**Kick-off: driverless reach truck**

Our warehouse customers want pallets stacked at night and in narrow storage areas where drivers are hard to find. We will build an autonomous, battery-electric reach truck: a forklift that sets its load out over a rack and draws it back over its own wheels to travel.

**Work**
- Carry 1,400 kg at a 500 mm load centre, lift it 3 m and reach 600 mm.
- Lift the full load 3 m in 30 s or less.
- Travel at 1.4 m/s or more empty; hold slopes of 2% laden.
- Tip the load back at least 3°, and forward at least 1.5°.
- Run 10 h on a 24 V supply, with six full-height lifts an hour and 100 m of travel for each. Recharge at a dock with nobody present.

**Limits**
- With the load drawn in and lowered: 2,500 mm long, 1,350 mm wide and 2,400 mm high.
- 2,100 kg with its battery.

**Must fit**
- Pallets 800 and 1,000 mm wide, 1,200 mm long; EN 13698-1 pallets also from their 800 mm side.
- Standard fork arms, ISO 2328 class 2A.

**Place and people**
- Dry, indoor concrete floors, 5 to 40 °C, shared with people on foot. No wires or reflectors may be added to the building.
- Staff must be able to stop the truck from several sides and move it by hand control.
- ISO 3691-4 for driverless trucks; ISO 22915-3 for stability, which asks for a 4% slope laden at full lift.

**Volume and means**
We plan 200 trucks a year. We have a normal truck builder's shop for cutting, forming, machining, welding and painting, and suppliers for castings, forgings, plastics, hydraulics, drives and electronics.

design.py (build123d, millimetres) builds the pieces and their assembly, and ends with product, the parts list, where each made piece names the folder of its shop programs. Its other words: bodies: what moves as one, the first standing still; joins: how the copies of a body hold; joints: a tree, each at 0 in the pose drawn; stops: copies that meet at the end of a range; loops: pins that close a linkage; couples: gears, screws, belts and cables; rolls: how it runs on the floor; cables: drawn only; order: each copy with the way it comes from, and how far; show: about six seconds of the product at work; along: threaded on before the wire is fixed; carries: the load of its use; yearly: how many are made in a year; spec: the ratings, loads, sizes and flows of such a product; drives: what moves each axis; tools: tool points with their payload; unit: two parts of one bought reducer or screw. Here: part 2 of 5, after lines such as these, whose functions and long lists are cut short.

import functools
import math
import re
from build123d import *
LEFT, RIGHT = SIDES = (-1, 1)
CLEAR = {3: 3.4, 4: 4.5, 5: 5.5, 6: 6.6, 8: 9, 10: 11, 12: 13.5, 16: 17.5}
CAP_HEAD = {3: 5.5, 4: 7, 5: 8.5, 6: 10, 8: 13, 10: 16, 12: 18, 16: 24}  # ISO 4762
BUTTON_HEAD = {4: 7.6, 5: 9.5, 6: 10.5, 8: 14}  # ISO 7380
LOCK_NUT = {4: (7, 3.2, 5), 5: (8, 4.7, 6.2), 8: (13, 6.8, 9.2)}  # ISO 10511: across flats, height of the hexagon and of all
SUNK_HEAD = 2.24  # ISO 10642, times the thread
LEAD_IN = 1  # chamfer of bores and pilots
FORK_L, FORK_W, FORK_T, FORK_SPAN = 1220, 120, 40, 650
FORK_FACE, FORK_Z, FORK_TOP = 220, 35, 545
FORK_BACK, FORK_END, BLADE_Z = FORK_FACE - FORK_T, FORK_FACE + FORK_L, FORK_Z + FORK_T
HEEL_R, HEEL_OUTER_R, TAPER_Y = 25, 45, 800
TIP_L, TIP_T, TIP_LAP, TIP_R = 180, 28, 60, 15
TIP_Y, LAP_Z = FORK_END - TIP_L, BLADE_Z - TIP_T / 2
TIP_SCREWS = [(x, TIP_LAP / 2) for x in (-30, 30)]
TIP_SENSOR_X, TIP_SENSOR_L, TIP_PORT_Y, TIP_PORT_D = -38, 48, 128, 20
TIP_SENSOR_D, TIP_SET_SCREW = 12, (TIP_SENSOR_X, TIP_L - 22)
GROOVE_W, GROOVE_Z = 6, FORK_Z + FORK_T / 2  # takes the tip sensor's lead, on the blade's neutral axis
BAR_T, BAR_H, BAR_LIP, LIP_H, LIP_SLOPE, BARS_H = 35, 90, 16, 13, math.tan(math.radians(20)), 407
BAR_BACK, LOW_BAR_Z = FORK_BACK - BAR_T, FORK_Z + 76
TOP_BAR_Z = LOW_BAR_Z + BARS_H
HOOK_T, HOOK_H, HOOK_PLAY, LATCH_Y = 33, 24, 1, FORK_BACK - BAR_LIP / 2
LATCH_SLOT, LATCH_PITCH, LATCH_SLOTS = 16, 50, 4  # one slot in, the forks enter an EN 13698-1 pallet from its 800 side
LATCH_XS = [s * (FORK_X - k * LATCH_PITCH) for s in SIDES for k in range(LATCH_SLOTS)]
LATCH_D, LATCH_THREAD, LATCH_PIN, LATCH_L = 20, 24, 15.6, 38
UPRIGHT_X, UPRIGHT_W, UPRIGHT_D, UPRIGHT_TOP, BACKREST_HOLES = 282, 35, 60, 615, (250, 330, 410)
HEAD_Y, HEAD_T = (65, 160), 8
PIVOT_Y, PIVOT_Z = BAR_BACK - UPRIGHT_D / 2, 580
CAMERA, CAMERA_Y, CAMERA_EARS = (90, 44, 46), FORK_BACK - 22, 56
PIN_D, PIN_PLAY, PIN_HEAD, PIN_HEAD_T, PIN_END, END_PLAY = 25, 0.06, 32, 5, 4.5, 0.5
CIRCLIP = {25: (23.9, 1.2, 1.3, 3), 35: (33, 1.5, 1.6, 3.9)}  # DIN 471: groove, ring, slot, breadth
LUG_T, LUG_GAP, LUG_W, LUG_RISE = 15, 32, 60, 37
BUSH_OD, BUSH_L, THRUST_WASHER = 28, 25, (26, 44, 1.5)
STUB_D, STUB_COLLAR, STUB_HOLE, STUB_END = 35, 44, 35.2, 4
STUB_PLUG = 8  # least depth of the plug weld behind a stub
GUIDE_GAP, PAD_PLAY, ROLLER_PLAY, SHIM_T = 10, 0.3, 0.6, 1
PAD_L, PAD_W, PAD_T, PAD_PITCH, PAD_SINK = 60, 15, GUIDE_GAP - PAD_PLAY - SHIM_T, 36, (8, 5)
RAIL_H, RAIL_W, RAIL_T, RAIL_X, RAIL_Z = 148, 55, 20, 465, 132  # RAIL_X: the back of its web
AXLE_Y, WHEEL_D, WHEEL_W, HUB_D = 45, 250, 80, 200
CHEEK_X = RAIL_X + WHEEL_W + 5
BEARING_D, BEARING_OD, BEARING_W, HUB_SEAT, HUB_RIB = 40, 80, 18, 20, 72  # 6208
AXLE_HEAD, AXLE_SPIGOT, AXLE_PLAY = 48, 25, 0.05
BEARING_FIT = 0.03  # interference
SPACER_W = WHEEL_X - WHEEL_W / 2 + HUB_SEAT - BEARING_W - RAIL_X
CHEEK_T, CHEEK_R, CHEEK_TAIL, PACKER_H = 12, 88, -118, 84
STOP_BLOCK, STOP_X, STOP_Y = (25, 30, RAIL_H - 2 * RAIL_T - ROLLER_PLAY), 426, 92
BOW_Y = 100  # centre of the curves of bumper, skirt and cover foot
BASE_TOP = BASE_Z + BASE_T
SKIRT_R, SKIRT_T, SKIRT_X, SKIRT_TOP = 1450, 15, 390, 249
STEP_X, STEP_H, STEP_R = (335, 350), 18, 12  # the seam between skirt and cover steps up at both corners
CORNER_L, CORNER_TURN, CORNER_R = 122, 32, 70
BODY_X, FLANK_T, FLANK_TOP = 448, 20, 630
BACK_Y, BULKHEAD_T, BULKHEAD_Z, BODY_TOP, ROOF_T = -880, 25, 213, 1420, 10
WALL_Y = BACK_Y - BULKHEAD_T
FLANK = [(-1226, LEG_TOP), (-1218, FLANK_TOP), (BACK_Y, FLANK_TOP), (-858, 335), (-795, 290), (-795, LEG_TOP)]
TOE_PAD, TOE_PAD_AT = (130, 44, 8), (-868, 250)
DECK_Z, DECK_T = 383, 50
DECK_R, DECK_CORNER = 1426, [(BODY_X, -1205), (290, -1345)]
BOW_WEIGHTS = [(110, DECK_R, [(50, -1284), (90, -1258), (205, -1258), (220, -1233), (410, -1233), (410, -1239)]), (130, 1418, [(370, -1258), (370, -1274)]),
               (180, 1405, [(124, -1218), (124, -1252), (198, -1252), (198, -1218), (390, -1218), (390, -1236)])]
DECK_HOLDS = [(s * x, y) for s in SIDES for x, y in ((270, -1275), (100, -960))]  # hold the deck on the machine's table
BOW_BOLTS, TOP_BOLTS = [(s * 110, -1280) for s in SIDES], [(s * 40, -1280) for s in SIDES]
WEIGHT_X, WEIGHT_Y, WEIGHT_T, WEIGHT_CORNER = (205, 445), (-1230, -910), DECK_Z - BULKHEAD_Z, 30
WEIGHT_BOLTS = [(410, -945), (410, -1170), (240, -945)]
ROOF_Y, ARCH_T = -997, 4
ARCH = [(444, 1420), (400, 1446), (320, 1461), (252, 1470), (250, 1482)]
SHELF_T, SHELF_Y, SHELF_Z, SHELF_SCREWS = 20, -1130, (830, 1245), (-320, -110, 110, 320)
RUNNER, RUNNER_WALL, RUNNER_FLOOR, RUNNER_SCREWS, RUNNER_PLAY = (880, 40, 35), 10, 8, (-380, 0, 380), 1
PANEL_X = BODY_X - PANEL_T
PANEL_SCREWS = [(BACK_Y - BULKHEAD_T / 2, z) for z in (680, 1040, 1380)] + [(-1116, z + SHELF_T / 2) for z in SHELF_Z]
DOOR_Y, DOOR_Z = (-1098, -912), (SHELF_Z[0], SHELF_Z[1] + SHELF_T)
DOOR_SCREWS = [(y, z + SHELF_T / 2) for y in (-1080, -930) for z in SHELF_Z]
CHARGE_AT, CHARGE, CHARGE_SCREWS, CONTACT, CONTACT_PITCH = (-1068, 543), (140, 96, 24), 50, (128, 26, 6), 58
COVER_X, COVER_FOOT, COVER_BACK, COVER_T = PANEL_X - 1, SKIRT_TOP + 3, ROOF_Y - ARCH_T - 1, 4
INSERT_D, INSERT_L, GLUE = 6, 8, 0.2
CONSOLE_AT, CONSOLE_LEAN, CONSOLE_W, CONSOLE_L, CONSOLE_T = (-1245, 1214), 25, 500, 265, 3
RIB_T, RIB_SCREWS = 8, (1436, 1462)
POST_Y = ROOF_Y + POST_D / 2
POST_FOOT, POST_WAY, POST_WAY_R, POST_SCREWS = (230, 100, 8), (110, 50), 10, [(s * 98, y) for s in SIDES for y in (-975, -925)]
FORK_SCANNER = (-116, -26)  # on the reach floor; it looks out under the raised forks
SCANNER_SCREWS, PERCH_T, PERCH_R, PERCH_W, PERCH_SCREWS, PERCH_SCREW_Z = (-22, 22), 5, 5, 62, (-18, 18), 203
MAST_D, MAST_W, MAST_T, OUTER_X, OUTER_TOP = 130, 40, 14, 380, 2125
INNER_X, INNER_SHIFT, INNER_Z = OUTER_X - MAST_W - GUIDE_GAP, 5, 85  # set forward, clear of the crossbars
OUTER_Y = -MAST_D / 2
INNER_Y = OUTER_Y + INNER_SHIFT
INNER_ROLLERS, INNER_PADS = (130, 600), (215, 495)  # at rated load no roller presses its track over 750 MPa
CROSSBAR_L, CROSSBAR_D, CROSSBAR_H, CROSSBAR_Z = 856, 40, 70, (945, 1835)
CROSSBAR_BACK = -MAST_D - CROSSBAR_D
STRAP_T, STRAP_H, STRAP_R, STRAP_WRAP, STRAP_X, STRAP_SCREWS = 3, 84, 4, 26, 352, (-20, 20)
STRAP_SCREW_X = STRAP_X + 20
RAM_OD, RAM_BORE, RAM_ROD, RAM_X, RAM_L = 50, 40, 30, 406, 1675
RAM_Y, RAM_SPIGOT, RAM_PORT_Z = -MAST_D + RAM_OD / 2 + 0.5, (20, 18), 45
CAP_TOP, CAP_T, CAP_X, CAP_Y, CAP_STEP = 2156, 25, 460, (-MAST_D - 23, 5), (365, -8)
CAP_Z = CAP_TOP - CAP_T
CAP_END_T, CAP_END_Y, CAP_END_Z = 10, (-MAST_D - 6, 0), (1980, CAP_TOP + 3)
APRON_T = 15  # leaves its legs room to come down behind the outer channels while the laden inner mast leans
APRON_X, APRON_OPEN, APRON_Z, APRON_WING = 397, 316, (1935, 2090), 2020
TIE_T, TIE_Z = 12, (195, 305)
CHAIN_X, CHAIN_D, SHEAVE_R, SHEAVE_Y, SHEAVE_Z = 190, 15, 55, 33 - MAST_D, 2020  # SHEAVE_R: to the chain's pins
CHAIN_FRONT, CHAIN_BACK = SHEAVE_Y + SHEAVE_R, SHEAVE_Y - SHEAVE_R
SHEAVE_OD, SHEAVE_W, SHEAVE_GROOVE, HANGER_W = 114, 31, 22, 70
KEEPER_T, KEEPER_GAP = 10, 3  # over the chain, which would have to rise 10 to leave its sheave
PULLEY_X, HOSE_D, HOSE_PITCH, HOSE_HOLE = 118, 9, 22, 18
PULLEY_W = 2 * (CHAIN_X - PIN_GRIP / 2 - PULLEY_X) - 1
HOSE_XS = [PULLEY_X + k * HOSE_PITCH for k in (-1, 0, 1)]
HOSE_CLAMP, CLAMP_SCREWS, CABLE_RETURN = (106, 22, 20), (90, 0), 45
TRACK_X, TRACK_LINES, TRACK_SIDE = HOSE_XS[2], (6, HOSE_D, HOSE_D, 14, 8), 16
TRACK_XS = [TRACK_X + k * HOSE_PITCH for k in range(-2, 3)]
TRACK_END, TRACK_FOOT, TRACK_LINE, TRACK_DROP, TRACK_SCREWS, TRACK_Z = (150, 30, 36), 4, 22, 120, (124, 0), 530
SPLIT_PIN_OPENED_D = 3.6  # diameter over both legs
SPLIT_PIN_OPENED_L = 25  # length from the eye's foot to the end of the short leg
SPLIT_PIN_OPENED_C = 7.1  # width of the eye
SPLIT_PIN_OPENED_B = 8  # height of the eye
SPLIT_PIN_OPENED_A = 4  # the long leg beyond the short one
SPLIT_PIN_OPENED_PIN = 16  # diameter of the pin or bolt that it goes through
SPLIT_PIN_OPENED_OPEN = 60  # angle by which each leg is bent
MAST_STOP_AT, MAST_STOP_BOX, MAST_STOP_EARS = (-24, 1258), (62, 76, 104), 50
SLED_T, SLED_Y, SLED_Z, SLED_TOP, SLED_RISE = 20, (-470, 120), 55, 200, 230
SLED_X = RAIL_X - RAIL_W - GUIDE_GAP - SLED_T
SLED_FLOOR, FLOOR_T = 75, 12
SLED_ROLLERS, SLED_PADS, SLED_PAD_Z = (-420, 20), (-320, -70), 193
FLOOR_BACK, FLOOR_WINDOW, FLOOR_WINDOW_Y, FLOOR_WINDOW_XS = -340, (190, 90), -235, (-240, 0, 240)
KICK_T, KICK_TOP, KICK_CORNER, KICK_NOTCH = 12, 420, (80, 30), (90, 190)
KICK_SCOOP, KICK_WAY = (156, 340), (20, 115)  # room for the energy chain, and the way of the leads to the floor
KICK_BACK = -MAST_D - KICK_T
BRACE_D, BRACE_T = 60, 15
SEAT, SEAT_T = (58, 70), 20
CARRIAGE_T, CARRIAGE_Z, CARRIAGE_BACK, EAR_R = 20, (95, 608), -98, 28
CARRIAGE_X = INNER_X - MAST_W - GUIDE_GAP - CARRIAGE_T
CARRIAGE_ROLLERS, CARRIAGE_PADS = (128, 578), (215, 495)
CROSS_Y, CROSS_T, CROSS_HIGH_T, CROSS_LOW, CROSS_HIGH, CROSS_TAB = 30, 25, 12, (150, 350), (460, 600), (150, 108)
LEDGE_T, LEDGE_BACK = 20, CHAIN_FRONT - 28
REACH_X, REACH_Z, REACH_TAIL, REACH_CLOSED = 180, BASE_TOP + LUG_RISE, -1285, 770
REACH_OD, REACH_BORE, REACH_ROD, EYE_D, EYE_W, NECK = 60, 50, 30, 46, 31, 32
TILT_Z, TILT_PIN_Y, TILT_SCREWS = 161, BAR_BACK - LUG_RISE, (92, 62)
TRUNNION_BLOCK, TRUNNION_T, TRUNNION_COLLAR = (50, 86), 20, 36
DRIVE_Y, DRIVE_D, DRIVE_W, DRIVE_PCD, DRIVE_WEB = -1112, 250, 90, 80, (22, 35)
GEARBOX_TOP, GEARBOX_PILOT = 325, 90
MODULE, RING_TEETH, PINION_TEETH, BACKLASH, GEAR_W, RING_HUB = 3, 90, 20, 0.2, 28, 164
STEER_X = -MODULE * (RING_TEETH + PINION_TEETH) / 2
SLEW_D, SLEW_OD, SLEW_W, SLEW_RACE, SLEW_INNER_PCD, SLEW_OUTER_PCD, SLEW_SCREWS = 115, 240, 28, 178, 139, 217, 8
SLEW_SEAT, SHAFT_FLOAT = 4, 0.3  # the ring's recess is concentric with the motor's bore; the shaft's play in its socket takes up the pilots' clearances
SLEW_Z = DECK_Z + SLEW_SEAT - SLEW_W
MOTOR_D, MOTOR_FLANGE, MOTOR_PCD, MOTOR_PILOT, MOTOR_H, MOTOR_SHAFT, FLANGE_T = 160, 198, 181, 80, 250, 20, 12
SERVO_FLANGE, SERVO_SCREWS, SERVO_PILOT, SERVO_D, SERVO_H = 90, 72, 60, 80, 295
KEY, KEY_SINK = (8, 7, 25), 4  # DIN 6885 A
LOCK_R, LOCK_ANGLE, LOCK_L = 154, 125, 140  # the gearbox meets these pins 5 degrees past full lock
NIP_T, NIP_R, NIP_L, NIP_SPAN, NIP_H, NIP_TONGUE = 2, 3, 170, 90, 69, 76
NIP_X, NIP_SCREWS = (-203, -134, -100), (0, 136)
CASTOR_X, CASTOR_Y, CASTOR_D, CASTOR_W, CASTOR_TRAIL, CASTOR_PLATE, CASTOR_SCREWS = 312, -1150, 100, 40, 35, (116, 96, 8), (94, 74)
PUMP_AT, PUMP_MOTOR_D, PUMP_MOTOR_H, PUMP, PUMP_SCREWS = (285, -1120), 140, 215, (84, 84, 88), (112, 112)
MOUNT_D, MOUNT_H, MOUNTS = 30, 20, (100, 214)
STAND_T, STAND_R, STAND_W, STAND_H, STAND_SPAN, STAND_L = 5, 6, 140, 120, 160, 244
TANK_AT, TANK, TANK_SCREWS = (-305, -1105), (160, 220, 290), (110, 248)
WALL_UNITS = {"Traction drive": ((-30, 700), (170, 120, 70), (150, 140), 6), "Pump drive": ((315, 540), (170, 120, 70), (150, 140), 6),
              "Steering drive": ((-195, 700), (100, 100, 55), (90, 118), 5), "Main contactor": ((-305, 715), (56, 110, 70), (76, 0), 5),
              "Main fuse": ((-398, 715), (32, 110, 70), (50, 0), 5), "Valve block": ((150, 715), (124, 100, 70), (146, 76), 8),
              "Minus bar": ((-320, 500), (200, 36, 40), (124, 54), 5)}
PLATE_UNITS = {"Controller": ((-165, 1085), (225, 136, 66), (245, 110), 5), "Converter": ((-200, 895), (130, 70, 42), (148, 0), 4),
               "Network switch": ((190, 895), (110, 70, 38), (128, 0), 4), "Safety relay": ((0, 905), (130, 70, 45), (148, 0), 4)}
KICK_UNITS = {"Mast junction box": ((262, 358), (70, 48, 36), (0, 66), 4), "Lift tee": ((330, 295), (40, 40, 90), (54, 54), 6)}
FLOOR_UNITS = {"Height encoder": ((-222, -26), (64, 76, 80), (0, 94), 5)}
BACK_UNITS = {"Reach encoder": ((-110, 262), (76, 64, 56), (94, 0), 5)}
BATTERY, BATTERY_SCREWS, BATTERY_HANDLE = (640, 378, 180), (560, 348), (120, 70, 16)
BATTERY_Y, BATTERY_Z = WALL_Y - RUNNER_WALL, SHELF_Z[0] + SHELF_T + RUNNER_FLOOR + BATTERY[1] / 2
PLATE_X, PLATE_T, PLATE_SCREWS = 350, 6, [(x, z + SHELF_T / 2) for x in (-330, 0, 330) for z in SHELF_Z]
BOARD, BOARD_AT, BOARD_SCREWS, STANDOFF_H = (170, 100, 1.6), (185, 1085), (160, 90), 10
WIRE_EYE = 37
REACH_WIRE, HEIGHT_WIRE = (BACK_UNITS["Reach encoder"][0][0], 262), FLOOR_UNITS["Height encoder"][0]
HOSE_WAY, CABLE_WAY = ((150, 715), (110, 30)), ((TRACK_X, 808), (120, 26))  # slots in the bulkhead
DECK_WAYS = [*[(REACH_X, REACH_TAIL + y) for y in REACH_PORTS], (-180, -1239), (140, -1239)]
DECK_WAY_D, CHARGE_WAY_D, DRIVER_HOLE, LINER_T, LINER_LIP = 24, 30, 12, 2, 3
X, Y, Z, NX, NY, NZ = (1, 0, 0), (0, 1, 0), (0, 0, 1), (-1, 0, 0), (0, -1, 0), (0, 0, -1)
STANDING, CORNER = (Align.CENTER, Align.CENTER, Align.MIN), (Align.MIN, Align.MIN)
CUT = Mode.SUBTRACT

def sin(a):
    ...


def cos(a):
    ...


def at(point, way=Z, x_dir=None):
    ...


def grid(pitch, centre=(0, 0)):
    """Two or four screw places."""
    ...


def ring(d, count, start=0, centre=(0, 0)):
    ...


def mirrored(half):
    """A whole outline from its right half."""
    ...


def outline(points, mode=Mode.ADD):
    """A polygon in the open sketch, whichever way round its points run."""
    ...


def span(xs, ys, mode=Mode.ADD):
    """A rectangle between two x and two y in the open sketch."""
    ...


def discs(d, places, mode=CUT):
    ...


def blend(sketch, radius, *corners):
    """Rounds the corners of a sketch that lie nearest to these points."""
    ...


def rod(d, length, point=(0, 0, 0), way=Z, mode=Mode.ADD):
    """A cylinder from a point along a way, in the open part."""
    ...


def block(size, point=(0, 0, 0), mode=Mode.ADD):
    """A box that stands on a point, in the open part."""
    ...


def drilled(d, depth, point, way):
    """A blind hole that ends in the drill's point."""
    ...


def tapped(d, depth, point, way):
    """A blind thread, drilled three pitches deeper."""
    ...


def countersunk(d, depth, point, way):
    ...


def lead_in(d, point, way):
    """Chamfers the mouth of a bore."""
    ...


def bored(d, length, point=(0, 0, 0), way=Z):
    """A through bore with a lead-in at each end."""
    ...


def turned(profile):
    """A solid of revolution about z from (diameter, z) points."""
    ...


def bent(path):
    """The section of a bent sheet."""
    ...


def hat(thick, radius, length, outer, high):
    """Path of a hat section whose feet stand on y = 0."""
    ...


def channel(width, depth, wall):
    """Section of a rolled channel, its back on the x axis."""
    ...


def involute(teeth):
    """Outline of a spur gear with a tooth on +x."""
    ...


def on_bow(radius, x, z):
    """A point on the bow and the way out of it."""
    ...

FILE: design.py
def make_corner_plate():
    with BuildPart() as corner:
        with BuildSketch() as flat:
            span((0, CORNER_L), (BASE_TOP, SKIRT_TOP + STEP_H))
            blend(flat, CORNER_R, (CORNER_L, SKIRT_TOP + STEP_H))
        extrude(amount=SKIRT_T)
    return corner.part


def corner_place(side):
    """The plate's inner face starts at the inner edge of the skirt's end."""
    point, way = on_bow(SKIRT_R, side * SKIRT_X, 0)
    along, out = Vector(side * cos(CORNER_TURN), sin(CORNER_TURN)), Vector(side * sin(CORNER_TURN), -cos(CORNER_TURN))
    return at(point - way * SKIRT_T + out * SKIRT_T * (side < 0), out * side, along)


CHARGE_LEADS = [(CHARGE_AT[0], CHARGE_AT[1] + s * CONTACT_PITCH / 2) for s in SIDES]


def make_flank(side):
    """Thick lower side plate; the left one carries the charging contacts."""
    with BuildPart() as flank:
        with BuildSketch() as flat:
            outline(FLANK)
            blend(flat, 45, FLANK[3])
            blend(flat, 10, FLANK[1], FLANK[2], FLANK[4])
            if side == LEFT:
                discs(6, grid((2 * CHARGE_SCREWS, 0), CHARGE_AT))
                discs(CHARGE_WAY_D, CHARGE_LEADS)
        extrude(amount=FLANK_T)
    return flank.part


def make_toe_pad():
    """Doubles the flank where the leg's moment enters it."""
    with BuildPart() as pad:
        with BuildSketch():
            RectangleRounded(*TOE_PAD[:2], 6)
        extrude(amount=TOE_PAD[2])
    return pad.part


BATTERY_HOLES = grid(BATTERY_SCREWS, (0, BATTERY_Z))
SHELF_HOLES = [(x, z + SHELF_T / 2) for z in SHELF_Z for x in SHELF_SCREWS]


def make_bulkhead():
    """Back wall of the body, drawn in (x, z); it is also the drives' heat sink."""
    with BuildPart() as wall:
        with BuildSketch():
            outline(mirrored([(BODY_X, BULKHEAD_Z), (BODY_X, FLANK_TOP), (PANEL_X, FLANK_TOP), (PANEL_X, BODY_TOP - ROOF_T)]))
            for centre, size in (HOSE_WAY, CABLE_WAY):
                with Locations(centre):
                    SlotOverall(*size, mode=CUT)
            for centre, _, pitch, d in (*WALL_UNITS.values(), *BACK_UNITS.values()):
                discs(d, grid(pitch, centre))
            discs(CLEAR[8], BATTERY_HOLES + SHELF_HOLES)
            discs(6, grid(TRACK_SCREWS, (TRACK_X, TRACK_Z)))
        extrude(amount=BULKHEAD_T)
        for s in SIDES:
            for y, z in PANEL_SCREWS[:3]:
                tapped(5, 12, (s * PANEL_X, z, BACK_Y - y), (-s, 0, 0))
    return wall.part


DRIVE_AT, SERVO_AT = (0, DRIVE_Y), (STEER_X, DRIVE_Y)
SLEW_OUTER, SLEW_INNER = (ring(d, SLEW_SCREWS, 180 / SLEW_SCREWS) for d in (SLEW_OUTER_PCD, SLEW_INNER_PCD))
MOTOR_HOLES = ring(MOTOR_PCD, 4, 45)
LOCK_PINS = [(LOCK_R * cos(LOCK_ANGLE), DRIVE_Y + s * LOCK_R * sin(LOCK_ANGLE)) for s in SIDES]
WEIGHT_HOLES = [(s * x, y) for s in SIDES for x, y in WEIGHT_BOLTS]
NIP_HOLES = grid(NIP_SCREWS, (sum(NIP_X[:2]) / 2, DRIVE_Y))
LUG_OFFSETS = (-LUG_GAP / 2 - LUG_T, LUG_GAP / 2)


def bow_plan(radius, back):
    """A plate that follows the inside of the cover, from the right half of its back."""
    with BuildSketch() as plan:
        outline(mirrored([*back, DECK_CORNER[1]]))
        discs(2 * radius, [(0, BOW_Y)], Mode.INTERSECT)
    return plan.sketch


def make_deck():
    """Carries the drive unit, the hydraulic supply and the counterweights."""
    with BuildPart() as deck:
        with BuildSketch():
            add(bow_plan(DECK_R, [(BODY_X, WALL_Y), DECK_CORNER[0]]))
            discs(CLEAR[10], [(x, DRIVE_Y + y) for x, y in SLEW_OUTER])
            discs(CLEAR[16], WEIGHT_HOLES + BOW_BOLTS)
            discs(PIN_D, LOCK_PINS)
            discs(CLEAR[8], DECK_HOLDS)
            discs(DECK_WAY_D, DECK_WAYS)
            discs(DRIVER_HOLE, [(REACH_X + x + LUG_T / 2, REACH_TAIL) for x in LUG_OFFSETS])  # over the tail lugs' set screws
        extrude(amount=DECK_T)
        rod(SLEW_OD, SLEW_SEAT, (*DRIVE_AT, 0), Z, CUT)
        lead_in(SLEW_OD, (*DRIVE_AT, 0), Z)
        for d, centre in ((MOTOR_PILOT, DRIVE_AT), (SERVO_PILOT, SERVO_AT)):
            rod(d, DECK_T, (*centre, 0), Z, CUT)
            lead_in(d, (*centre, DECK_T), NZ)
        for d, holes in ((8, [(x, DRIVE_Y + y) for x, y in MOTOR_HOLES]), (6, grid((SERVO_SCREWS, SERVO_SCREWS), SERVO_AT)),
                         (8, grid(TANK_SCREWS, TANK_AT)), (8, grid(MOUNTS, PUMP_AT))):
            for x, y in holes:
                tapped(d, 3 * d, (x, y, DECK_T), NZ)
        for x, y in NIP_HOLES:
            tapped(6, 14, (x, y, 0), Z)
    return deck.part


def make_counterweight(side):
    """Hangs under the deck and carries a castor."""
    (x0, x1), (y0, y1) = WEIGHT_X, WEIGHT_Y
    with BuildPart() as weight:
        with BuildSketch():
            outline([(side * x, y) for x, y in ((x0, y1), (x0, y0), (x1 - WEIGHT_CORNER, y0), (x1, y0 + WEIGHT_CORNER), (x1, y1))])
        extrude(amount=WEIGHT_T)
        for x, y in WEIGHT_BOLTS:
            tapped(16, 36, (side * x, y, WEIGHT_T), NZ)
        for x, y in grid(CASTOR_SCREWS, (side * CASTOR_X, CASTOR_Y)):
            tapped(8, 20, (x, y, 0), Z)
    return weight.part


def make_bow_weight(level):
    """They lie as far from the load axle as the cover allows. Two bolts clamp the deck between the first two; the top one sits over their heads."""
    thick, radius, back = BOW_WEIGHTS[level]
    with BuildPart() as weight:
        with BuildSketch():
            add(bow_plan(radius, back))
            if level:
                discs(CLEAR[16], (BOW_BOLTS, TOP_BOLTS)[level - 1])
        extrude(amount=thick)
        for x, y in (BOW_BOLTS, TOP_BOLTS, [])[level]:
            tapped(16, 28, (x, y, thick), NZ)
        for x, y in BOW_BOLTS * (level == 2):
            drilled(CAP_HEAD[16] + 1, 18, (x, y, 0), Z)
    return weight.part


NIP_PATH = hat(NIP_T, NIP_R, NIP_L, NIP_SPAN, NIP_H)


def make_gear_guard():
    """Hangs under the deck round the steering pinion; its tongue runs on under the mesh. z lies along the truck's x."""
    with BuildPart() as guard:
        extrude(Pos(Z=NIP_X[0]) * bent(NIP_PATH), amount=NIP_X[1] - NIP_X[0], dir=Z)
        block((NIP_TONGUE, NIP_T, NIP_X[2] - NIP_X[1]), (0, NIP_H - NIP_T / 2, NIP_X[1]))
        for x, y in NIP_HOLES:
            rod(CLEAR[6], NIP_T, (DRIVE_Y - y, 0, x), Y, CUT)
    return guard.part


def make_roof():
    with BuildPart() as roof:
        with BuildSketch():
            span((-PANEL_X, PANEL_X), (ROOF_Y, BACK_Y))
            with Locations((0, POST_Y)):
                RectangleRounded(*POST_WAY, POST_WAY_R, mode=CUT)
            discs(8, POST_SCREWS)
        extrude(amount=ROOF_T)
    return roof.part


RIB_HOLES = [(s * (CONSOLE_W - RIB_T) / 2, z) for s in SIDES for z in RIB_SCREWS]


def make_arch():
    """Closes the back of the cover above the roof."""
    with BuildPart() as arch:
        with BuildSketch():
            outline(mirrored([(COVER_X, BODY_TOP - 2 * ROOF_T), *ARCH]))
            discs(CLEAR[4], RIB_HOLES)
        extrude(amount=ARCH_T)
    return arch.part


def make_lug(screw_way):
    """Clevis lug on its foot, y = 0; a set screw locks the pin."""
    with BuildPart() as lug:
        with BuildSketch():
            span((-LUG_W / 2, LUG_W / 2), (0, LUG_RISE))
            discs(LUG_W, [(0, LUG_RISE)], Mode.ADD)
        extrude(amount=LUG_T)
        bored(PIN_D, LUG_T, (0, LUG_RISE, 0))
        rod(6, LUG_W / 2, (0, LUG_RISE, LUG_T / 2), screw_way, CUT)
    return lug.part


def make_rail_stop():
    """Stands between the rail's flanges and shuts the rollers in."""
    with BuildPart() as stop:
        block(STOP_BLOCK)
        tapped(10, 20, (0, 0, 0), Z)
        tapped(10, 20, (0, 0, STOP_BLOCK[2]), NZ)
    return stop.part


RUNNER_Y = WALL_Y - RUNNER_WALL - BATTERY[2] - RUNNER_PLAY - RUNNER_WALL
RUNNER_HOLES = [(x, -(RUNNER_WALL + RUNNER[1]) / 2) for x in RUNNER_SCREWS]


def make_runner():
    """The battery slides in four of these, clear of the door's edges. The back of its wall is y = 0, and the wall's top z = 0."""
    length, wide, high = RUNNER
    with BuildPart() as runner:
        with BuildSketch(Plane.YZ):
            span((-wide, 0), (-high, 0))
            span((-wide, -RUNNER_WALL), (RUNNER_FLOOR - high, 0), CUT)
        extrude(amount=length / 2, both=True)
        for x, y in RUNNER_HOLES:
            countersunk(5, RUNNER_FLOOR, (x, y, RUNNER_FLOOR - high), NZ)
        for s in SIDES:
            rod(CLEAR[10], RUNNER_WALL, (s * BATTERY_SCREWS[0] / 2, 0, RUNNER_FLOOR - high + (BATTERY[1] - BATTERY_SCREWS[1]) / 2), NY, CUT)
    return runner.part


def make_shelf():
    """Under and over the battery; the side panels, the door and the electrical plate are screwed to its edges."""
    mid = SHELF_T / 2
    with BuildPart() as shelf:
        with BuildSketch():
            span((-PANEL_X, PANEL_X), (SHELF_Y, WALL_Y))
            discs(5, [p for x, y in RUNNER_HOLES for p in ((x, WALL_Y + y), (x, RUNNER_Y - y))])
        extrude(amount=SHELF_T)
        for x in SHELF_SCREWS:
            tapped(8, 18, (x, WALL_Y, mid), NY)
        for x, _ in PLATE_SCREWS[::2]:
            tapped(6, 14, (x, SHELF_Y, mid), Y)
        for s, y in [(s, PANEL_SCREWS[-1][0]) for s in SIDES] + [(LEFT, y) for y, _ in DOOR_SCREWS[::2]]:
            tapped(5, 10, (s * PANEL_X, y, mid), (-s, 0, 0))
    return shelf.part


def make_electrical_plate():
    with BuildPart() as plate:
        with BuildSketch() as flat:
            span((-PLATE_X, PLATE_X), DOOR_Z)
            fillet(flat.vertices(), 5)
            discs(CLEAR[6], PLATE_SCREWS)
            for centre, _, pitch, d in PLATE_UNITS.values():
                discs(d, grid(pitch, centre))
            discs(3, grid(BOARD_SCREWS, BOARD_AT))
        extrude(amount=PLATE_T)
    return plate.part


STAND_PATH = hat(STAND_T, STAND_R, STAND_L, STAND_SPAN, STAND_H)


def make_pump_stand():
    """Hat section, drawn in (y, z); the pump hangs through its top."""
    with BuildPart() as stand:
        extrude(bent(STAND_PATH), amount=STAND_W / 2, both=True)
        for x, y in grid(MOUNTS):
            rod(CLEAR[8], STAND_T, (y, 0, x), Y, CUT)
        with BuildSketch(Plane.XZ.offset(-STAND_H)):
            RectangleRounded(PUMP[0] + 4, PUMP[1] + 4, 6)
            discs(CLEAR[8], grid(PUMP_SCREWS), Mode.ADD)
        extrude(amount=STAND_T, mode=CUT)
    return stand.part


def make_output_board():
    """Switches the valve coils, the lamp, the sounder and the light strips."""
    with BuildPart() as board:
        with BuildSketch():
            Rectangle(*BOARD[:2])
            discs(3.2, grid(BOARD_SCREWS))
        extrude(amount=BOARD[2])
    return board.part


# ================================================================ turned pieces
AXLE_SEAT = WHEEL_W - 2 * (HUB_SEAT - BEARING_W) + SPACER_W
AXLE_L = CHEEK_X + CHEEK_T - RAIL_X - END_PLAY


def make_load_axle():
    """Its shoulder, z = 0, bears on the rail."""
    tip, body, head = AXLE_SPIGOT - AXLE_PLAY, BEARING_D, AXLE_HEAD - AXLE_PLAY
    return turned([(0, 1 - RAIL_T), (tip - 2, 1 - RAIL_T), (tip, 2 - RAIL_T), (tip, 0), (body - 2, 0), (body, 1), (body, AXLE_SEAT),
                   (head - 1, AXLE_SEAT), (head, AXLE_SEAT + 0.5), (head, AXLE_L - 1), (head - 2, AXLE_L), (0, AXLE_L)])


def make_wheel_spacer():
    bore = BEARING_D + 0.2
    return turned([(bore, 0), (AXLE_HEAD, 0), (AXLE_HEAD, SPACER_W), (bore, SPACER_W)])


def make_roller_stub(width, wall):
    """Plug-welded from behind the wall, and dressed flush; its collar stands on z = 0."""
    groove, _, slot, _ = CIRCLIP[STUB_D]
    spigot, seat = wall - STUB_PLUG, GUIDE_GAP + width
    end = seat + STUB_END
    return turned([(0, -spigot), (STUB_D - 2, -spigot), (STUB_D, 1 - spigot), (STUB_D, 0), (STUB_COLLAR, 0), (STUB_COLLAR, GUIDE_GAP), (STUB_D, GUIDE_GAP),
                   (STUB_D, seat), (groove, seat), (groove, seat + slot), (STUB_D, seat + slot), (STUB_D, end - 0.5), (STUB_D - 1, end), (0, end)])


def pin_head(d):
    """Profile of a pin's head on z = 0, from its shank to the axis."""
    return [(d, 0), (PIN_HEAD, 0), (PIN_HEAD, PIN_HEAD_T - 1), (PIN_HEAD - 2, PIN_HEAD_T), (0, PIN_HEAD_T)]


def make_lock_pin():
    """Hard stop of the steering; hangs through the deck, set in retaining compound."""
    d = PIN_D - PIN_PLAY
    return turned([(0, -LOCK_L), (d - 2, -LOCK_L), (d, 1 - LOCK_L), *pin_head(d)])


def make_clevis_pin(grip):
    """The head bears on z = 0, and the shank points to -z."""
    groove, _, slot, _ = CIRCLIP[PIN_D]
    d, seat = PIN_D - PIN_PLAY, -grip - END_PLAY
    return turned([(0, seat - PIN_END), (d - 2, seat - PIN_END), (d, seat - PIN_END + 1), (d, seat - slot), (groove, seat - slot), (groove, seat), (d, seat), *pin_head(d)])


def make_sheave():
    half, tread = SHEAVE_W / 2, 2 * SHEAVE_R - CHAIN_D - 1
    side = [(BUSH_OD, half - 1), (BUSH_OD + 2, half), (SHEAVE_OD - 2, half), (SHEAVE_OD, half - 1), (SHEAVE_OD, SHEAVE_GROOVE / 2), (tread, SHEAVE_GROOVE / 2)]
    return turned(side + [(d, -z) for d, z in side[::-1]])


def make_hose_pulley():
    """One groove each for the two tilt hoses and the carriage's cable."""
    half, tread, bore = PULLEY_W / 2, 2 * SHEAVE_R - HOSE_D - 1, PIN_D + 0.2
    grooves = [(d, x - PULLEY_X + s * (HOSE_D + 1) / 2) for x in HOSE_XS for d, s in ((SHEAVE_OD, -1), (tread, -1), (tread, 1), (SHEAVE_OD, 1))]
    return turned([(bore, 1 - half), (bore + 2, -half), (SHEAVE_OD - 2, -half), (SHEAVE_OD, 1 - half), *grooves,
                   (SHEAVE_OD, half - 1), (SHEAVE_OD - 2, half), (bore + 2, half), (bore, half - 1)])


RING_H = SLEW_Z - GEARBOX_TOP


def ring_gear_blank():
    """Piloted on the gearbox below and in the slewing bearing above."""
    tip, pilot = MODULE * (RING_TEETH + 2), SLEW_D - 0.05
    return turned([(GEARBOX_PILOT + 2, 0), (tip, 0), (tip, GEAR_W), (RING_HUB, GEAR_W), (RING_HUB, RING_H), (pilot, RING_H), (pilot, RING_H + 4),
                   (pilot - 2, RING_H + 5), (GEARBOX_PILOT + 2, RING_H + 5), (GEARBOX_PILOT, RING_H + 4), (GEARBOX_PILOT, 1)])


def make_ring_gear():
    with BuildPart() as gear:
        add(ring_gear_blank())
        extrude(involute(RING_TEETH), amount=2 * RING_H, dir=Z, mode=Mode.INTERSECT)
        for x, y in SLEW_INNER:
            rod(CLEAR[10], RING_H, (x, y, 0), Z, CUT)
    return gear.part


KEYWAY = PIN_D / 2 + KEY[1] - KEY_SINK + 0.3


def pinion_blank():
    tip = MODULE * (PINION_TEETH + 2)
    return turned([(PIN_D + 1, 0), (tip, 0), (tip, GEAR_W), (PIN_D + 1, GEAR_W), (PIN_D, GEAR_W - 0.5), (PIN_D, 0.5)])


def make_steering_pinion():
    with BuildPart() as pinion:
        extrude(involute(PINION_TEETH), amount=GEAR_W, dir=Z)
        add(pinion_blank(), mode=Mode.INTERSECT)
        block((KEYWAY, KEY[0], GEAR_W), (KEYWAY / 2, 0, 0), CUT)
    return pinion.part


# ================================================================ reach carriage and masts
def pad_holes(centre, along_x):
    return grid((PAD_PITCH, 0) if along_x else (0, PAD_PITCH), centre)


def make_side_pad():
    """Takes the side play at a channel's flange; its length lies along x."""
    with BuildPart() as pad:
        Box(PAD_L, PAD_W, PAD_T, align=STANDING)
        chamfer(pad.edges().filter_by(Axis.Y).group_by(Axis.Z)[-1], 2 * LEAD_IN)
        for x, y in pad_holes((0, 0), True):
            rod(CLEAR[4], PAD_T, (x, y, 0), Z, CUT)
            rod(*PAD_SINK, (x, y, PAD_T), NZ, CUT)
    return pad.part


def make_pad_shim():
    """Swapped for a thicker or thinner one to set the side play."""
    with BuildPart() as shim:
        with BuildSketch():
            Rectangle(PAD_L, PAD_W)
            discs(CLEAR[4], pad_holes((0, 0), True))
        extrude(amount=SHIM_T)
    return shim.part


def make_sled_side():
    """Side plate of the reach carriage, drawn in (y, z)."""
    with BuildPart() as side:
        with BuildSketch() as flat:
            outline([(SLED_Y[0], SLED_Z), (SLED_Y[1], SLED_Z), (SLED_Y[1], SLED_RISE - 50), (SLED_Y[1] - 50, SLED_RISE), (KICK_BACK - 5, SLED_RISE),
                     (KICK_BACK - 35, SLED_TOP), (SLED_Y[0], SLED_TOP)])
            blend(flat, 25, (SLED_Y[0], SLED_Z), (SLED_Y[0], SLED_TOP))
            discs(STUB_HOLE, [(y, RAIL_Z) for y in SLED_ROLLERS])
            discs(4, [p for y in SLED_PADS for p in pad_holes((y, SLED_PAD_Z), True)])
        extrude(amount=SLED_T)
    return side.part


def make_sled_floor():
    with BuildPart() as floor:
        with BuildSketch():
            span((-SLED_X, SLED_X), (FLOOR_BACK, SLED_Y[1]))
            with Locations(*[(x, FLOOR_WINDOW_Y) for x in FLOOR_WINDOW_XS]):
                RectangleRounded(*FLOOR_WINDOW, 20, mode=CUT)
            for centre, _, pitch, d in FLOOR_UNITS.values():
                discs(d, grid(pitch, centre))
            discs(CLEAR[5], [(FORK_SCANNER[0] + x, FORK_SCANNER[1]) for x in SCANNER_SCREWS])
        extrude(amount=FLOOR_T)
    return floor.part

def make_kick_plate():
    """Ties the feet of the outer mast; the reach cylinder passes through its notch."""
    with BuildPart() as plate:
        with BuildSketch() as flat:
            outline(mirrored([(SLED_X, SLED_FLOOR), (SLED_X, KICK_TOP - KICK_CORNER[1]), (SLED_X - KICK_CORNER[0], KICK_TOP)]))
            span((REACH_X - KICK_NOTCH[0] / 2, REACH_X + KICK_NOTCH[0] / 2), (0, KICK_NOTCH[1]), CUT)
            blend(flat, 15, *[(REACH_X + s * KICK_NOTCH[0] / 2, KICK_NOTCH[1]) for s in SIDES])
            span((TRACK_X - KICK_SCOOP[0] / 2, TRACK_X + KICK_SCOOP[0] / 2), (KICK_SCOOP[1], KICK_TOP), CUT)
            blend(flat, 15, *[(TRACK_X + s * KICK_SCOOP[0] / 2, KICK_SCOOP[1]) for s in SIDES])
            discs(DECK_WAY_D, [KICK_WAY])
            for centre, _, pitch, d in KICK_UNITS.values():
                discs(d, grid(pitch, centre))
            discs(6, [REACH_WIRE])
        extrude(amount=KICK_T)
    return plate.part


BRACE_Z = KICK_NOTCH[1] + 2


def make_brace():
    with BuildPart() as brace:
        Box(2 * SLED_X, BRACE_D, BRACE_T, align=STANDING)
    return brace.part


def make_cylinder_seat():
    """Drawn about the lift cylinder, x outward; a cross screw enters the cylinder's spigot."""
    with BuildPart() as seat:
        with BuildSketch() as flat:
            span((OUTER_X - RAM_X, OUTER_X - RAM_X + SEAT[0]), (-SEAT[1] / 2, SEAT[1] / 2))
            blend(flat, 15, *[(SEAT[0], s * SEAT[1] / 2) for s in SIDES])
            discs(RAM_SPIGOT[0] + 0.5, [(0, 0)])
        extrude(amount=SEAT_T)
        rod(8, SEAT[1] / 2, (0, 0, SEAT_T / 2), NY, CUT)
    return seat.part


MAST_STOP_HOLES = grid((0, 2 * MAST_STOP_EARS), MAST_STOP_AT)


def make_outer_channel(side):
    """z runs up from its foot, and its flanges point to +y; the left one carries the stop button."""
    with BuildPart() as upright:
        extrude(channel(MAST_D, MAST_W, MAST_T), amount=OUTER_TOP - SLED_FLOOR)
        for y, z in MAST_STOP_HOLES * (side == LEFT):
            rod(5, MAST_T, (side * (y - OUTER_Y), 0, z - SLED_FLOOR), Y, CUT)
    return upright.part


OUTER_FLANGE_Y, INNER_FLANGE_Y = -MAST_T / 2, INNER_SHIFT - MAST_T / 2


def make_inner_channel(side):
    with BuildPart() as upright:
        extrude(channel(MAST_D, MAST_W, MAST_T), amount=CAP_Z - INNER_Z)
        for z in INNER_ROLLERS:
            rod(STUB_HOLE, MAST_T, (side * (OUTER_Y - INNER_Y), 0, z - INNER_Z), Y, CUT)
        for y, z in [p for z in INNER_PADS for p in pad_holes((OUTER_FLANGE_Y, z), False)]:
            tapped(4, 9, (side * (y - INNER_Y), 0, z - INNER_Z), Y)
    return upright.part


def make_crossbar(upper):
    """Drawn in plan; its holes pass the hoses' crimped ends. The upper one holds the chain anchors, the lower one a hose clamp and the energy chain."""
    with BuildPart() as bar:
        with BuildSketch():
            span((-CROSSBAR_L / 2, CROSSBAR_L / 2), (CROSSBAR_BACK, -MAST_D))
            discs(HOSE_HOLE, [(x, CHAIN_BACK) for x in HOSE_XS])
            if upper:
                discs(CLEAR[16], [(s * CHAIN_X, CHAIN_BACK) for s in SIDES])
        extrude(amount=CROSSBAR_H)
        for s in SIDES:
            for z in STRAP_SCREWS:
                tapped(8, 16, (s * STRAP_SCREW_X, CROSSBAR_BACK, CROSSBAR_H / 2 + z), Y)
        for x, y in grid(CLAMP_SCREWS, (PULLEY_X, CHAIN_BACK)) * (not upper):
            tapped(5, 14, (x, y, 0), Z)
        for x, z in grid(TRACK_SCREWS, (TRACK_X, CROSSBAR_H / 2)) * (not upper):
            tapped(6, 14, (x, CROSSBAR_BACK, z), Y)
    return bar.part


STRAP_PATH = (STRAP_T, (STRAP_X, CROSSBAR_BACK - STRAP_T / 2), 0,
              [RAM_X + STRAP_WRAP - STRAP_R - STRAP_X, (90, STRAP_R), RAM_Y - 1 - CROSSBAR_BACK - STRAP_R, (90, STRAP_WRAP), RAM_X - OUTER_X - 3])


def make_cylinder_strap():
    """Drawn in plan; steadies the lift cylinder against the crossbar's end."""
    with BuildPart() as strap:
        extrude(bent(STRAP_PATH), amount=STRAP_H / 2, both=True)
        for z in STRAP_SCREWS:
            rod(CLEAR[8], STRAP_T, (STRAP_SCREW_X, CROSSBAR_BACK, z), NY, CUT)
    return strap.part


def make_cap_plate():
    """Joins the inner channels; the cylinder rods are bolted under its ends."""
    with BuildPart() as cap:
        with BuildSketch():
            outline(mirrored([(CAP_X, CAP_Y[0]), (CAP_X, CAP_STEP[1]), (CAP_STEP[0], CAP_STEP[1]), (CAP_STEP[0], CAP_Y[1])]))
            discs(12, [(0, OUTER_Y)])  # for a lifting eye
        extrude(amount=CAP_T)
        for s in SIDES:
            countersunk(12, CAP_T, (s * RAM_X, RAM_Y, CAP_T), NZ)
    return cap.part


def make_cap_end():
    """Guards the cylinder's head."""
    with BuildPart() as end:
        with BuildSketch() as flat:
            span(CAP_END_Y, CAP_END_Z)
            fillet(flat.vertices(), 5)
        extrude(amount=CAP_END_T)
    return end.part


def make_apron():
    """Stiffens the cap from behind and closes its corners."""
    with BuildPart() as apron:
        with BuildSketch() as flat:
            span((-APRON_X, APRON_X), (APRON_Z[0], CAP_Z))
            span((-CAP_X, CAP_X), (APRON_WING, CAP_Z))
            span((-APRON_OPEN, APRON_OPEN), APRON_Z, CUT)
            blend(flat, 12, *[(s * APRON_OPEN, APRON_Z[1]) for s in SIDES])
        extrude(amount=APRON_T)
    return apron.part


def make_hanger():
    """Drawn about the sheaves' pin. The hangers are welded to the cap plate and reamed in line before the channels go on."""
    with BuildPart() as hanger:
        with BuildSketch():
            span((-HANGER_W / 2, HANGER_W / 2), (0, CAP_Z - SHEAVE_Z))
            Circle(HANGER_W / 2)
        extrude(amount=LUG_T)
        bored(PIN_D, LUG_T)
        rod(6, HANGER_W / 2, (0, 0, LUG_T / 2), NY, CUT)
    return hanger.part


def make_chain_keeper():
    """Welded between a sheave's hangers; keeps a slack chain in the groove."""
    with BuildPart() as keeper:
        Box(LUG_GAP, HANGER_W - 10, KEEPER_T, align=STANDING)
    return keeper.part


def make_inner_tie():
    with BuildPart() as tie:
        with BuildSketch():
            span((MAST_W - INNER_X, INNER_X - MAST_W), TIE_Z)
        extrude(amount=TIE_T)
    return tie.part


# ================================================================ lift carriage, fork frame and forks
def make_carriage_side():
    """Drawn in (y, z); the fork frame hangs on its ear."""
    front = CROSS_Y + CROSS_T
    with BuildPart() as side:
        with BuildSketch() as flat:
            outline([(CARRIAGE_BACK, CARRIAGE_Z[0]), (front, CARRIAGE_Z[0]), (front, CROSS_HIGH[0]), (PIVOT_Y + EAR_R, PIVOT_Z - EAR_R),
                     (PIVOT_Y + EAR_R, CARRIAGE_Z[1]), (CARRIAGE_BACK, CARRIAGE_Z[1])])
            blend(flat, EAR_R, (PIVOT_Y + EAR_R, PIVOT_Z - EAR_R), (PIVOT_Y + EAR_R, CARRIAGE_Z[1]))
            discs(STUB_HOLE, [(INNER_Y, z) for z in CARRIAGE_ROLLERS])
            discs(BUSH_OD, [(PIVOT_Y, PIVOT_Z)])
            discs(4, [p for z in CARRIAGE_PADS for p in pad_holes((INNER_FLANGE_Y, z), False)])
        extrude(amount=CARRIAGE_T)
    return side.part


def make_lower_cross_plate():
    """Carries the tilt cylinder, which swings in its hole."""
    with BuildPart() as plate:
        with BuildSketch():
            span((-CARRIAGE_X, CARRIAGE_X), CROSS_LOW)
            span((-CROSS_TAB[0] / 2, CROSS_TAB[0] / 2), (CROSS_TAB[1], CROSS_LOW[0]))
            discs(REACH_OD + 4, [(0, TILT_Z)])
            discs(CLEAR[10], grid(TILT_SCREWS, (0, TILT_Z)))
        extrude(amount=CROSS_T)
    return plate.part


def make_upper_cross_plate():
    with BuildPart() as plate:
        with BuildSketch():
            span((-CARRIAGE_X, CARRIAGE_X), CROSS_HIGH)
        extrude(amount=CROSS_HIGH_T)
    return plate.part


def make_trunnion_block():
    """Screwed behind the lower cross plate; drawn in (y, z) about the tilt cylinder's trunnion."""
    deep, high = TRUNNION_BLOCK
    with BuildPart() as bearing:
        with BuildSketch() as flat:
            Rectangle(deep, high)
            blend(flat, 20, *[(-deep / 2, s * high / 2) for s in SIDES])
        extrude(amount=TRUNNION_T)
        bored(BUSH_OD, TRUNNION_T)
        for s in SIDES:
            tapped(10, 18, (deep / 2, s * TILT_SCREWS[1] / 2, TRUNNION_T / 2), NX)
    return bearing.part


def make_anchor_ledge():
    """The chains lift the carriage here."""
    with BuildPart() as ledge:
        with BuildSketch():
            span((-CARRIAGE_X, CARRIAGE_X), (LEDGE_BACK, CROSS_Y))
            discs(CLEAR[16], [(s * CHAIN_X, CHAIN_FRONT) for s in SIDES])
            with Locations((PULLEY_X, CHAIN_FRONT)):
                SlotOverall(2 * HOSE_PITCH + HOSE_HOLE, HOSE_HOLE + 2, mode=CUT)
            discs(5, grid(CLAMP_SCREWS, (PULLEY_X, CHAIN_FRONT)))
            discs(20, [(CABLE_RETURN, CHAIN_FRONT)])
            discs(6, [HEIGHT_WIRE])
        extrude(amount=LEDGE_T)
    return ledge.part


def make_fork_bar(upper):
    """Its front face is y = 0 and its lip z = 0; the lower bar is fitted upside down."""
    with BuildPart() as bar:
        with BuildSketch(Plane.YZ):
            span((-BAR_T, 0), (-BAR_H, 0))
            outline([(-BAR_T, 0), (-BAR_LIP, 0), (-BAR_LIP - LIP_H * LIP_SLOPE, -LIP_H), (-BAR_T, -LIP_H)], CUT)
        extrude(amount=FORK_SPAN / 2, both=True)
        for x in LATCH_XS * upper:
            block((LATCH_SLOT, BAR_T, LIP_H), (x, -BAR_T / 2, -LIP_H), CUT)
        for s in SIDES * upper:
            tapped(5, 12, (s * CAMERA_EARS, CAMERA_Y - FORK_BACK, -BAR_H), Z)
    return bar.part


def make_upright():
    with BuildPart() as upright:
        Box(UPRIGHT_W, UPRIGHT_D, UPRIGHT_TOP - LOW_BAR_Z - LIP_H, align=STANDING)
        bored(PIN_D, UPRIGHT_W, (-UPRIGHT_W / 2, 0, PIVOT_Z - LOW_BAR_Z - LIP_H), X)
        for z in BACKREST_HOLES:
            rod(CLEAR[10], UPRIGHT_W, (-UPRIGHT_W / 2, 0, z - LOW_BAR_Z - LIP_H), X, CUT)
        rod(6, UPRIGHT_D / 2, (0, 0, PIVOT_Z - LOW_BAR_Z - LIP_H), Y, CUT)
    return upright.part


def make_head_plate():
    with BuildPart() as plate:
        with BuildSketch() as flat:
            span((-FORK_SPAN / 2, FORK_SPAN / 2), HEAD_Y)
            fillet(flat.vertices(), 5)
        extrude(amount=HEAD_T)
    return plate.part


def make_fork():
    """Forged arm with its two hooks, drawn in (y, z)."""
    back, lip, low = FORK_BACK - HOOK_T, FORK_BACK - BAR_LIP - HOOK_PLAY / 2, LOW_BAR_Z - HOOK_PLAY
    tooth = LIP_H - 1
    with BuildPart() as fork:
        with BuildSketch() as flat:
            outline([(FORK_BACK, FORK_Z), (TAPER_Y, FORK_Z), (TIP_Y, BLADE_Z - TIP_T), (TIP_Y + TIP_LAP, BLADE_Z - TIP_T), (TIP_Y + TIP_LAP, LAP_Z), (TIP_Y, LAP_Z),
                     (TIP_Y, BLADE_Z), (FORK_FACE, BLADE_Z), (FORK_FACE, FORK_TOP), (back, FORK_TOP), (back, TOP_BAR_Z - tooth), (lip - tooth * LIP_SLOPE, TOP_BAR_Z - tooth),
                     (lip, TOP_BAR_Z), (FORK_BACK, TOP_BAR_Z), (FORK_BACK, low), (lip, low), (lip - tooth * LIP_SLOPE, low + tooth), (back, low + tooth), (back, low - HOOK_H),
                     (FORK_BACK, low - HOOK_H)])
            blend(flat, HEEL_R, (FORK_FACE, BLADE_Z))
            blend(flat, HEEL_OUTER_R, (FORK_BACK, FORK_Z))
            blend(flat, 12, (FORK_FACE, FORK_TOP))
        extrude(amount=FORK_W)
        with BuildSketch():
            span((FORK_BACK, TIP_Y + TIP_LAP), (GROOVE_Z - GROOVE_W / 2, GROOVE_Z + GROOVE_W / 2))
        extrude(amount=GROOVE_W, mode=CUT)
        rod(LATCH_D, LATCH_THREAD + 1, (LATCH_Y, FORK_TOP, FORK_W / 2), NY, CUT)
        rod(LATCH_PIN + 0.2, FORK_TOP - TOP_BAR_Z, (LATCH_Y, FORK_TOP, FORK_W / 2), NY, CUT)
        for x, y in TIP_SCREWS:
            countersunk(8, TIP_T / 2, (TIP_Y + y, BLADE_Z - TIP_T, FORK_W / 2 + x), Y)
    return fork.part


def make_fork_latch():
    """Screwed into the upper hook; its sprung pin stands in a slot of the bar, and the knob lifts it."""
    with BuildPart() as latch:
        add(turned([(0, -LATCH_L), (LATCH_PIN - 2, -LATCH_L), (LATCH_PIN, 1 - LATCH_L), (LATCH_PIN, -LATCH_THREAD), (LATCH_D, -LATCH_THREAD), (LATCH_D, 0),
                    (12, 0), (12, 14), (22, 18), (22, 24), (18, 26), (0, 26)]))
        add(make_nut(10, 22, 6))
    return latch.part


def make_fork_tip():
    """Its top is z = 0 and its rear end y = 0;"""
    with BuildPart() as tip:
        with BuildSketch() as plan:
            span((-FORK_W / 2, FORK_W / 2), (0, TIP_L))
            blend(plan, TIP_R, *[(s * FORK_W / 2, TIP_L) for s in SIDES])
        extrude(amount=-TIP_T)
        block((FORK_W, TIP_LAP + 0.5, TIP_T / 2), (0, (TIP_LAP + 0.5) / 2, -TIP_T), CUT)
        with BuildSketch(Plane.YZ.offset(-FORK_W / 2)):
            with Locations((0, GROOVE_Z - BLADE_Z)):
                SlotCenterToCenter(2 * TIP_PORT_Y, GROOVE_W)
        extrude(amount=GROOVE_W, mode=CUT)
        for x, y in TIP_SCREWS:
            rod(8, TIP_T, (x, y, 0), NZ, CUT)
        drilled(TIP_PORT_D, FORK_W / 2 + TIP_SENSOR_X + 8, (-FORK_W / 2, TIP_PORT_Y, -TIP_T / 2), X)
        rod(TIP_SENSOR_D, TIP_L - TIP_PORT_Y, (TIP_SENSOR_X, TIP_L, -TIP_T / 2), NY, CUT)
        rod(4, TIP_T / 2, (*TIP_SET_SCREW, -TIP_T), Z, CUT)
    return tip.part


# ================================================================ standard parts
def shank(d, length):
    """Profile of a screw's shank, from its tip."""
    return [(0, -length), (0.8 * d, -length), (d, 0.1 * d - length)]


def socketed(blank, across, top, depth):
    with BuildPart() as screw:
        add(blank)
        with BuildSketch(Plane.XY.offset(top)):
            RegularPolygon(across / 2, 6, major_radius=False)
        extrude(amount=-depth, mode=CUT)
    return screw.part


@functools.cache
def make_screw(size):
    """ISO 4762, ISO 4026, ISO 10642, ISO 7380 or a pan-head tapping screw, by its name."""
    standard, _, sizes = size.partition(" ")
    d, length = (float(v) for v in sizes.lstrip("M").split("x"))
    if standard == "ISO4762":
        return socketed(turned([*shank(d, length), (d, 0), (CAP_HEAD[d], 0), (CAP_HEAD[d], 0.9 * d), (CAP_HEAD[d] - 0.2 * d, d), (0, d)]), 0.8 * d, d, 0.55 * d)
    if standard == "ISO10642":
        return socketed(turned([*shank(d, length), (d, (1 - SUNK_HEAD) * d / 2), (SUNK_HEAD * d, 0), (0, 0)]), 0.62 * d, 0, 0.4 * d)
    if standard == "ISO4026":
        return socketed(turned([*shank(d, length), (d, 0), (0, 0)]), 0.5 * d, 0, 0.6 * d)
    if standard == "TAPPING":
        return socketed(turned([(0, -length), (0.6, -length), (d, 0.8 * d - length), (d, 0), (5.5, 0), (5.5, 1.4), (3.6, 2.4), (0, 2.4)]), 1.5, 2.4, 1.2)
    head = BUTTON_HEAD[d]
    return socketed(turned([*shank(d, length), (d, 0), (head, 0), (head, 0.1 * d), (0.8 * head, 0.36 * d), (0.45 * head, 0.55 * d), (0, 0.55 * d)]), 0.6 * d, 0.55 * d, 0.35 * d)


def make_tube(bore, outer, length, z=0):
    """A bush, a heat-set insert or a bearing's ring."""
    return turned([(bore, z), (outer, z), (outer, z + length), (bore, z + length)])


def make_nut(d, across, high, z=0):
    with BuildPart() as nut:
        with BuildSketch(Plane.XY.offset(z)):
            RegularPolygon(across / 2, 6, major_radius=False)
            Circle(d / 2, mode=CUT)
        extrude(amount=high)
    return nut.part


def make_lock_nut(d):
    across, hexagon, high = LOCK_NUT[d]
    with BuildPart() as nut:
        add(make_nut(d, across, hexagon))
        add(turned([(d, hexagon), (0.94 * across, hexagon), (0.8 * across, high), (d, high)]))
    return nut.part


def make_liner(way, corner, depth):
    """Rubber lining of a cable way; its lip lies on z = 0, and it enters toward -z."""
    def shape(grow, mode=Mode.ADD):
        size = [v + 2 * grow for v in way]
        Circle(corner + grow, mode=mode) if max(way) == 2 * corner else SlotOverall(*size, mode=mode) if min(way) == 2 * corner else RectangleRounded(*size, corner + grow, mode=mode)

    with BuildPart() as liner:
        for grow, amount in ((LINER_LIP, LINER_T), (-GLUE / 2, -depth)):
            with BuildSketch() as section:
                shape(grow)
                shape(-LINER_T, CUT)
            extrude(section.sketch, amount=amount)
    return liner.part


def make_hose_clamp():
    """Two cross screws draw its jaws onto the cable and the two hoses."""
    _, deep, high = HOSE_CLAMP
    with BuildPart() as clamp:
        block(HOSE_CLAMP)
        block((CLAMP_SCREWS[0] - 12, 1, high), mode=CUT)
        for x, d in zip(HOSE_XS, TRACK_LINES):
            rod(d, high, (x - PULLEY_X, 0, 0), Z, CUT)
        for x, y in grid(CLAMP_SCREWS):
            rod(CLEAR[5], high, (x, y, 0), Z, CUT)
            rod(CAP_HEAD[4], 4, (2 * x / 3, -deep / 2, high / 2), NY)
    return clamp.part


def make_track_end(way):
    """End bracket of the energy chain, with the clamp that grips its lines; its screws lie on y = 0. way: the truck's x along its own."""
    wide, high, _ = TRACK_END
    with BuildPart() as end:
        with BuildSketch():
            span((-wide / 2, wide / 2), (-high / 2, TRACK_DROP))
            discs(CLEAR[6], grid(TRACK_SCREWS))
        extrude(amount=TRACK_FOOT)
        block(TRACK_END, (0, TRACK_DROP, 0))
        for x, d in zip(TRACK_XS, TRACK_LINES):
            rod(d, high, (way * (x - TRACK_X), TRACK_DROP - high / 2, TRACK_LINE), Y, CUT)
    return end.part


def make_split_pin_opened_pin():
    """ISO 1234, opened behind the chain anchor's shank; its eye stands on z = 0."""
    gap = 0.01 * SPLIT_PIN_OPENED_D  # half the play between the legs
    r = (SPLIT_PIN_OPENED_C - SPLIT_PIN_OPENED_D) / 2 + gap  # inside of the eye
    h = SPLIT_PIN_OPENED_B - SPLIT_PIN_OPENED_C / 2  # its centre
    r_foot = (h * h + gap * gap - r * r) / (2 * (r - gap))
    x, z = (r_foot + gap) * r / (r_foot + r), r_foot * h / (r_foot + r)
    with BuildPart() as pin:
        for side, length in ((1, SPLIT_PIN_OPENED_L + SPLIT_PIN_OPENED_A), (-1, SPLIT_PIN_OPENED_L)):
            with BuildSketch() as section:  # half-round wire, the flat inside
                Circle(SPLIT_PIN_OPENED_D / 2)
                with Locations((side * (gap - SPLIT_PIN_OPENED_D), 0)):
                    Rectangle(2 * SPLIT_PIN_OPENED_D, 2 * SPLIT_PIN_OPENED_D, mode=Mode.SUBTRACT)
            bend, turn = SPLIT_PIN_OPENED_D, math.radians(SPLIT_PIN_OPENED_OPEN)
            x_bent, z_bent = side * (gap + bend - bend * math.cos(turn)), -SPLIT_PIN_OPENED_PIN - bend * math.sin(turn)
            tail = length - SPLIT_PIN_OPENED_PIN - bend * turn
            with BuildLine(Plane.XZ) as leg:
                Line((side * gap, 0), (side * gap, -SPLIT_PIN_OPENED_PIN))
                TangentArc((side * gap, -SPLIT_PIN_OPENED_PIN), (x_bent, z_bent), tangent=(0, -1))
                Line((x_bent, z_bent), (x_bent + side * tail * math.sin(turn), z_bent - tail * math.cos(turn)))
            sweep(section.sketch, path=leg.line)
        with BuildLine(Plane.XZ) as eye_line:
            foot = TangentArc((-gap, 0), (-x, z), tangent=(0, 1))
            eye = TangentArc((-x, z), (x, z), tangent=foot % 1)
            TangentArc((x, z), (gap, 0), tangent=eye % 1)
        sweep(section.sketch, path=eye_line.line)
    return pin.part


def make_circlip(d):
    groove, thick, _, breadth = CIRCLIP[d]
    with BuildPart() as clip:
        with BuildSketch():
            discs(groove + 1.6 * breadth, [(0, 0.2 * breadth)], Mode.ADD)
            span((-2 * breadth, 2 * breadth), (-groove / 2 - 1.2 * breadth, 0))
            Circle(groove / 2, mode=CUT)
            span((-0.6 * breadth, 0.6 * breadth), (-d, 0), CUT)
        extrude(amount=thick)
    return clip.part


def make_key():
    with BuildPart() as key:
        with BuildSketch():
            SlotOverall(KEY[2], KEY[0])
        extrude(amount=KEY[1])
        chamfer(key.edges().filter_by(Plane.XY), 0.3)
    return key.part


def make_standoff():
    with BuildPart() as standoff:
        add(make_nut(3, 5.5, STANDOFF_H))
        rod(3, STANDOFF_H - 7)
        rod(3, 6, way=NZ)
    return standoff.part


def make_wire_eye():
    with BuildPart() as eye:
        rod(6, 10, way=NZ)
        rod(12, 4)
        block((5, 12, WIRE_EYE + 5))
        rod(5, 5, (-2.5, 0, WIRE_EYE), X, CUT)
    return eye.part


def make_rubber_mount():
    with BuildPart() as mount:
        rod(MOUNT_D, MOUNT_H)
        rod(8, 20, way=NZ)
        rod(8, 20, (0, 0, MOUNT_H))
    return mount.part


# ================================================================ bearings, wheels and chain ends
def make_inner_ring(bore, race, width):
    return turned([(bore, 0), (race, 0), (race, width / 3), (race + 8, width / 3), (race + 8, 2 * width / 3), (race, 2 * width / 3), (race, width), (bore, width)])


def make_outer_ring(race, outer, width, back=0):
    """With its two seals; back: how far its faces stand behind the inner ring's."""
    lip, low, high = race + 0.1, width / 3 - 0.05, 2 * width / 3 + 0.05
    return turned([(lip, 1), (outer - 12, 1), (outer - 12, back), (outer - 2, back), (outer, back + 1), (outer, width - back - 1), (outer - 2, width - back),
                   (outer - 12, width - back), (outer - 12, width - 1), (lip, width - 1), (lip, high), (lip + 8, high), (lip + 8, low), (lip, low)])


def make_load_hub():
    """Iron centre of the load wheel, with a bearing seat from each side."""
    half, seat = WHEEL_W / 2, BEARING_OD - BEARING_FIT
    side = [(HUB_RIB, half - HUB_SEAT), (seat, half - HUB_SEAT), (seat, half - 1), (seat + 2, half), (seat + 26, half), (seat + 34, 9), (HUB_D - 28, 9), (HUB_D - 20, half), (HUB_D, half)]
    return turned(side + [(d, -z) for d, z in side[::-1]])
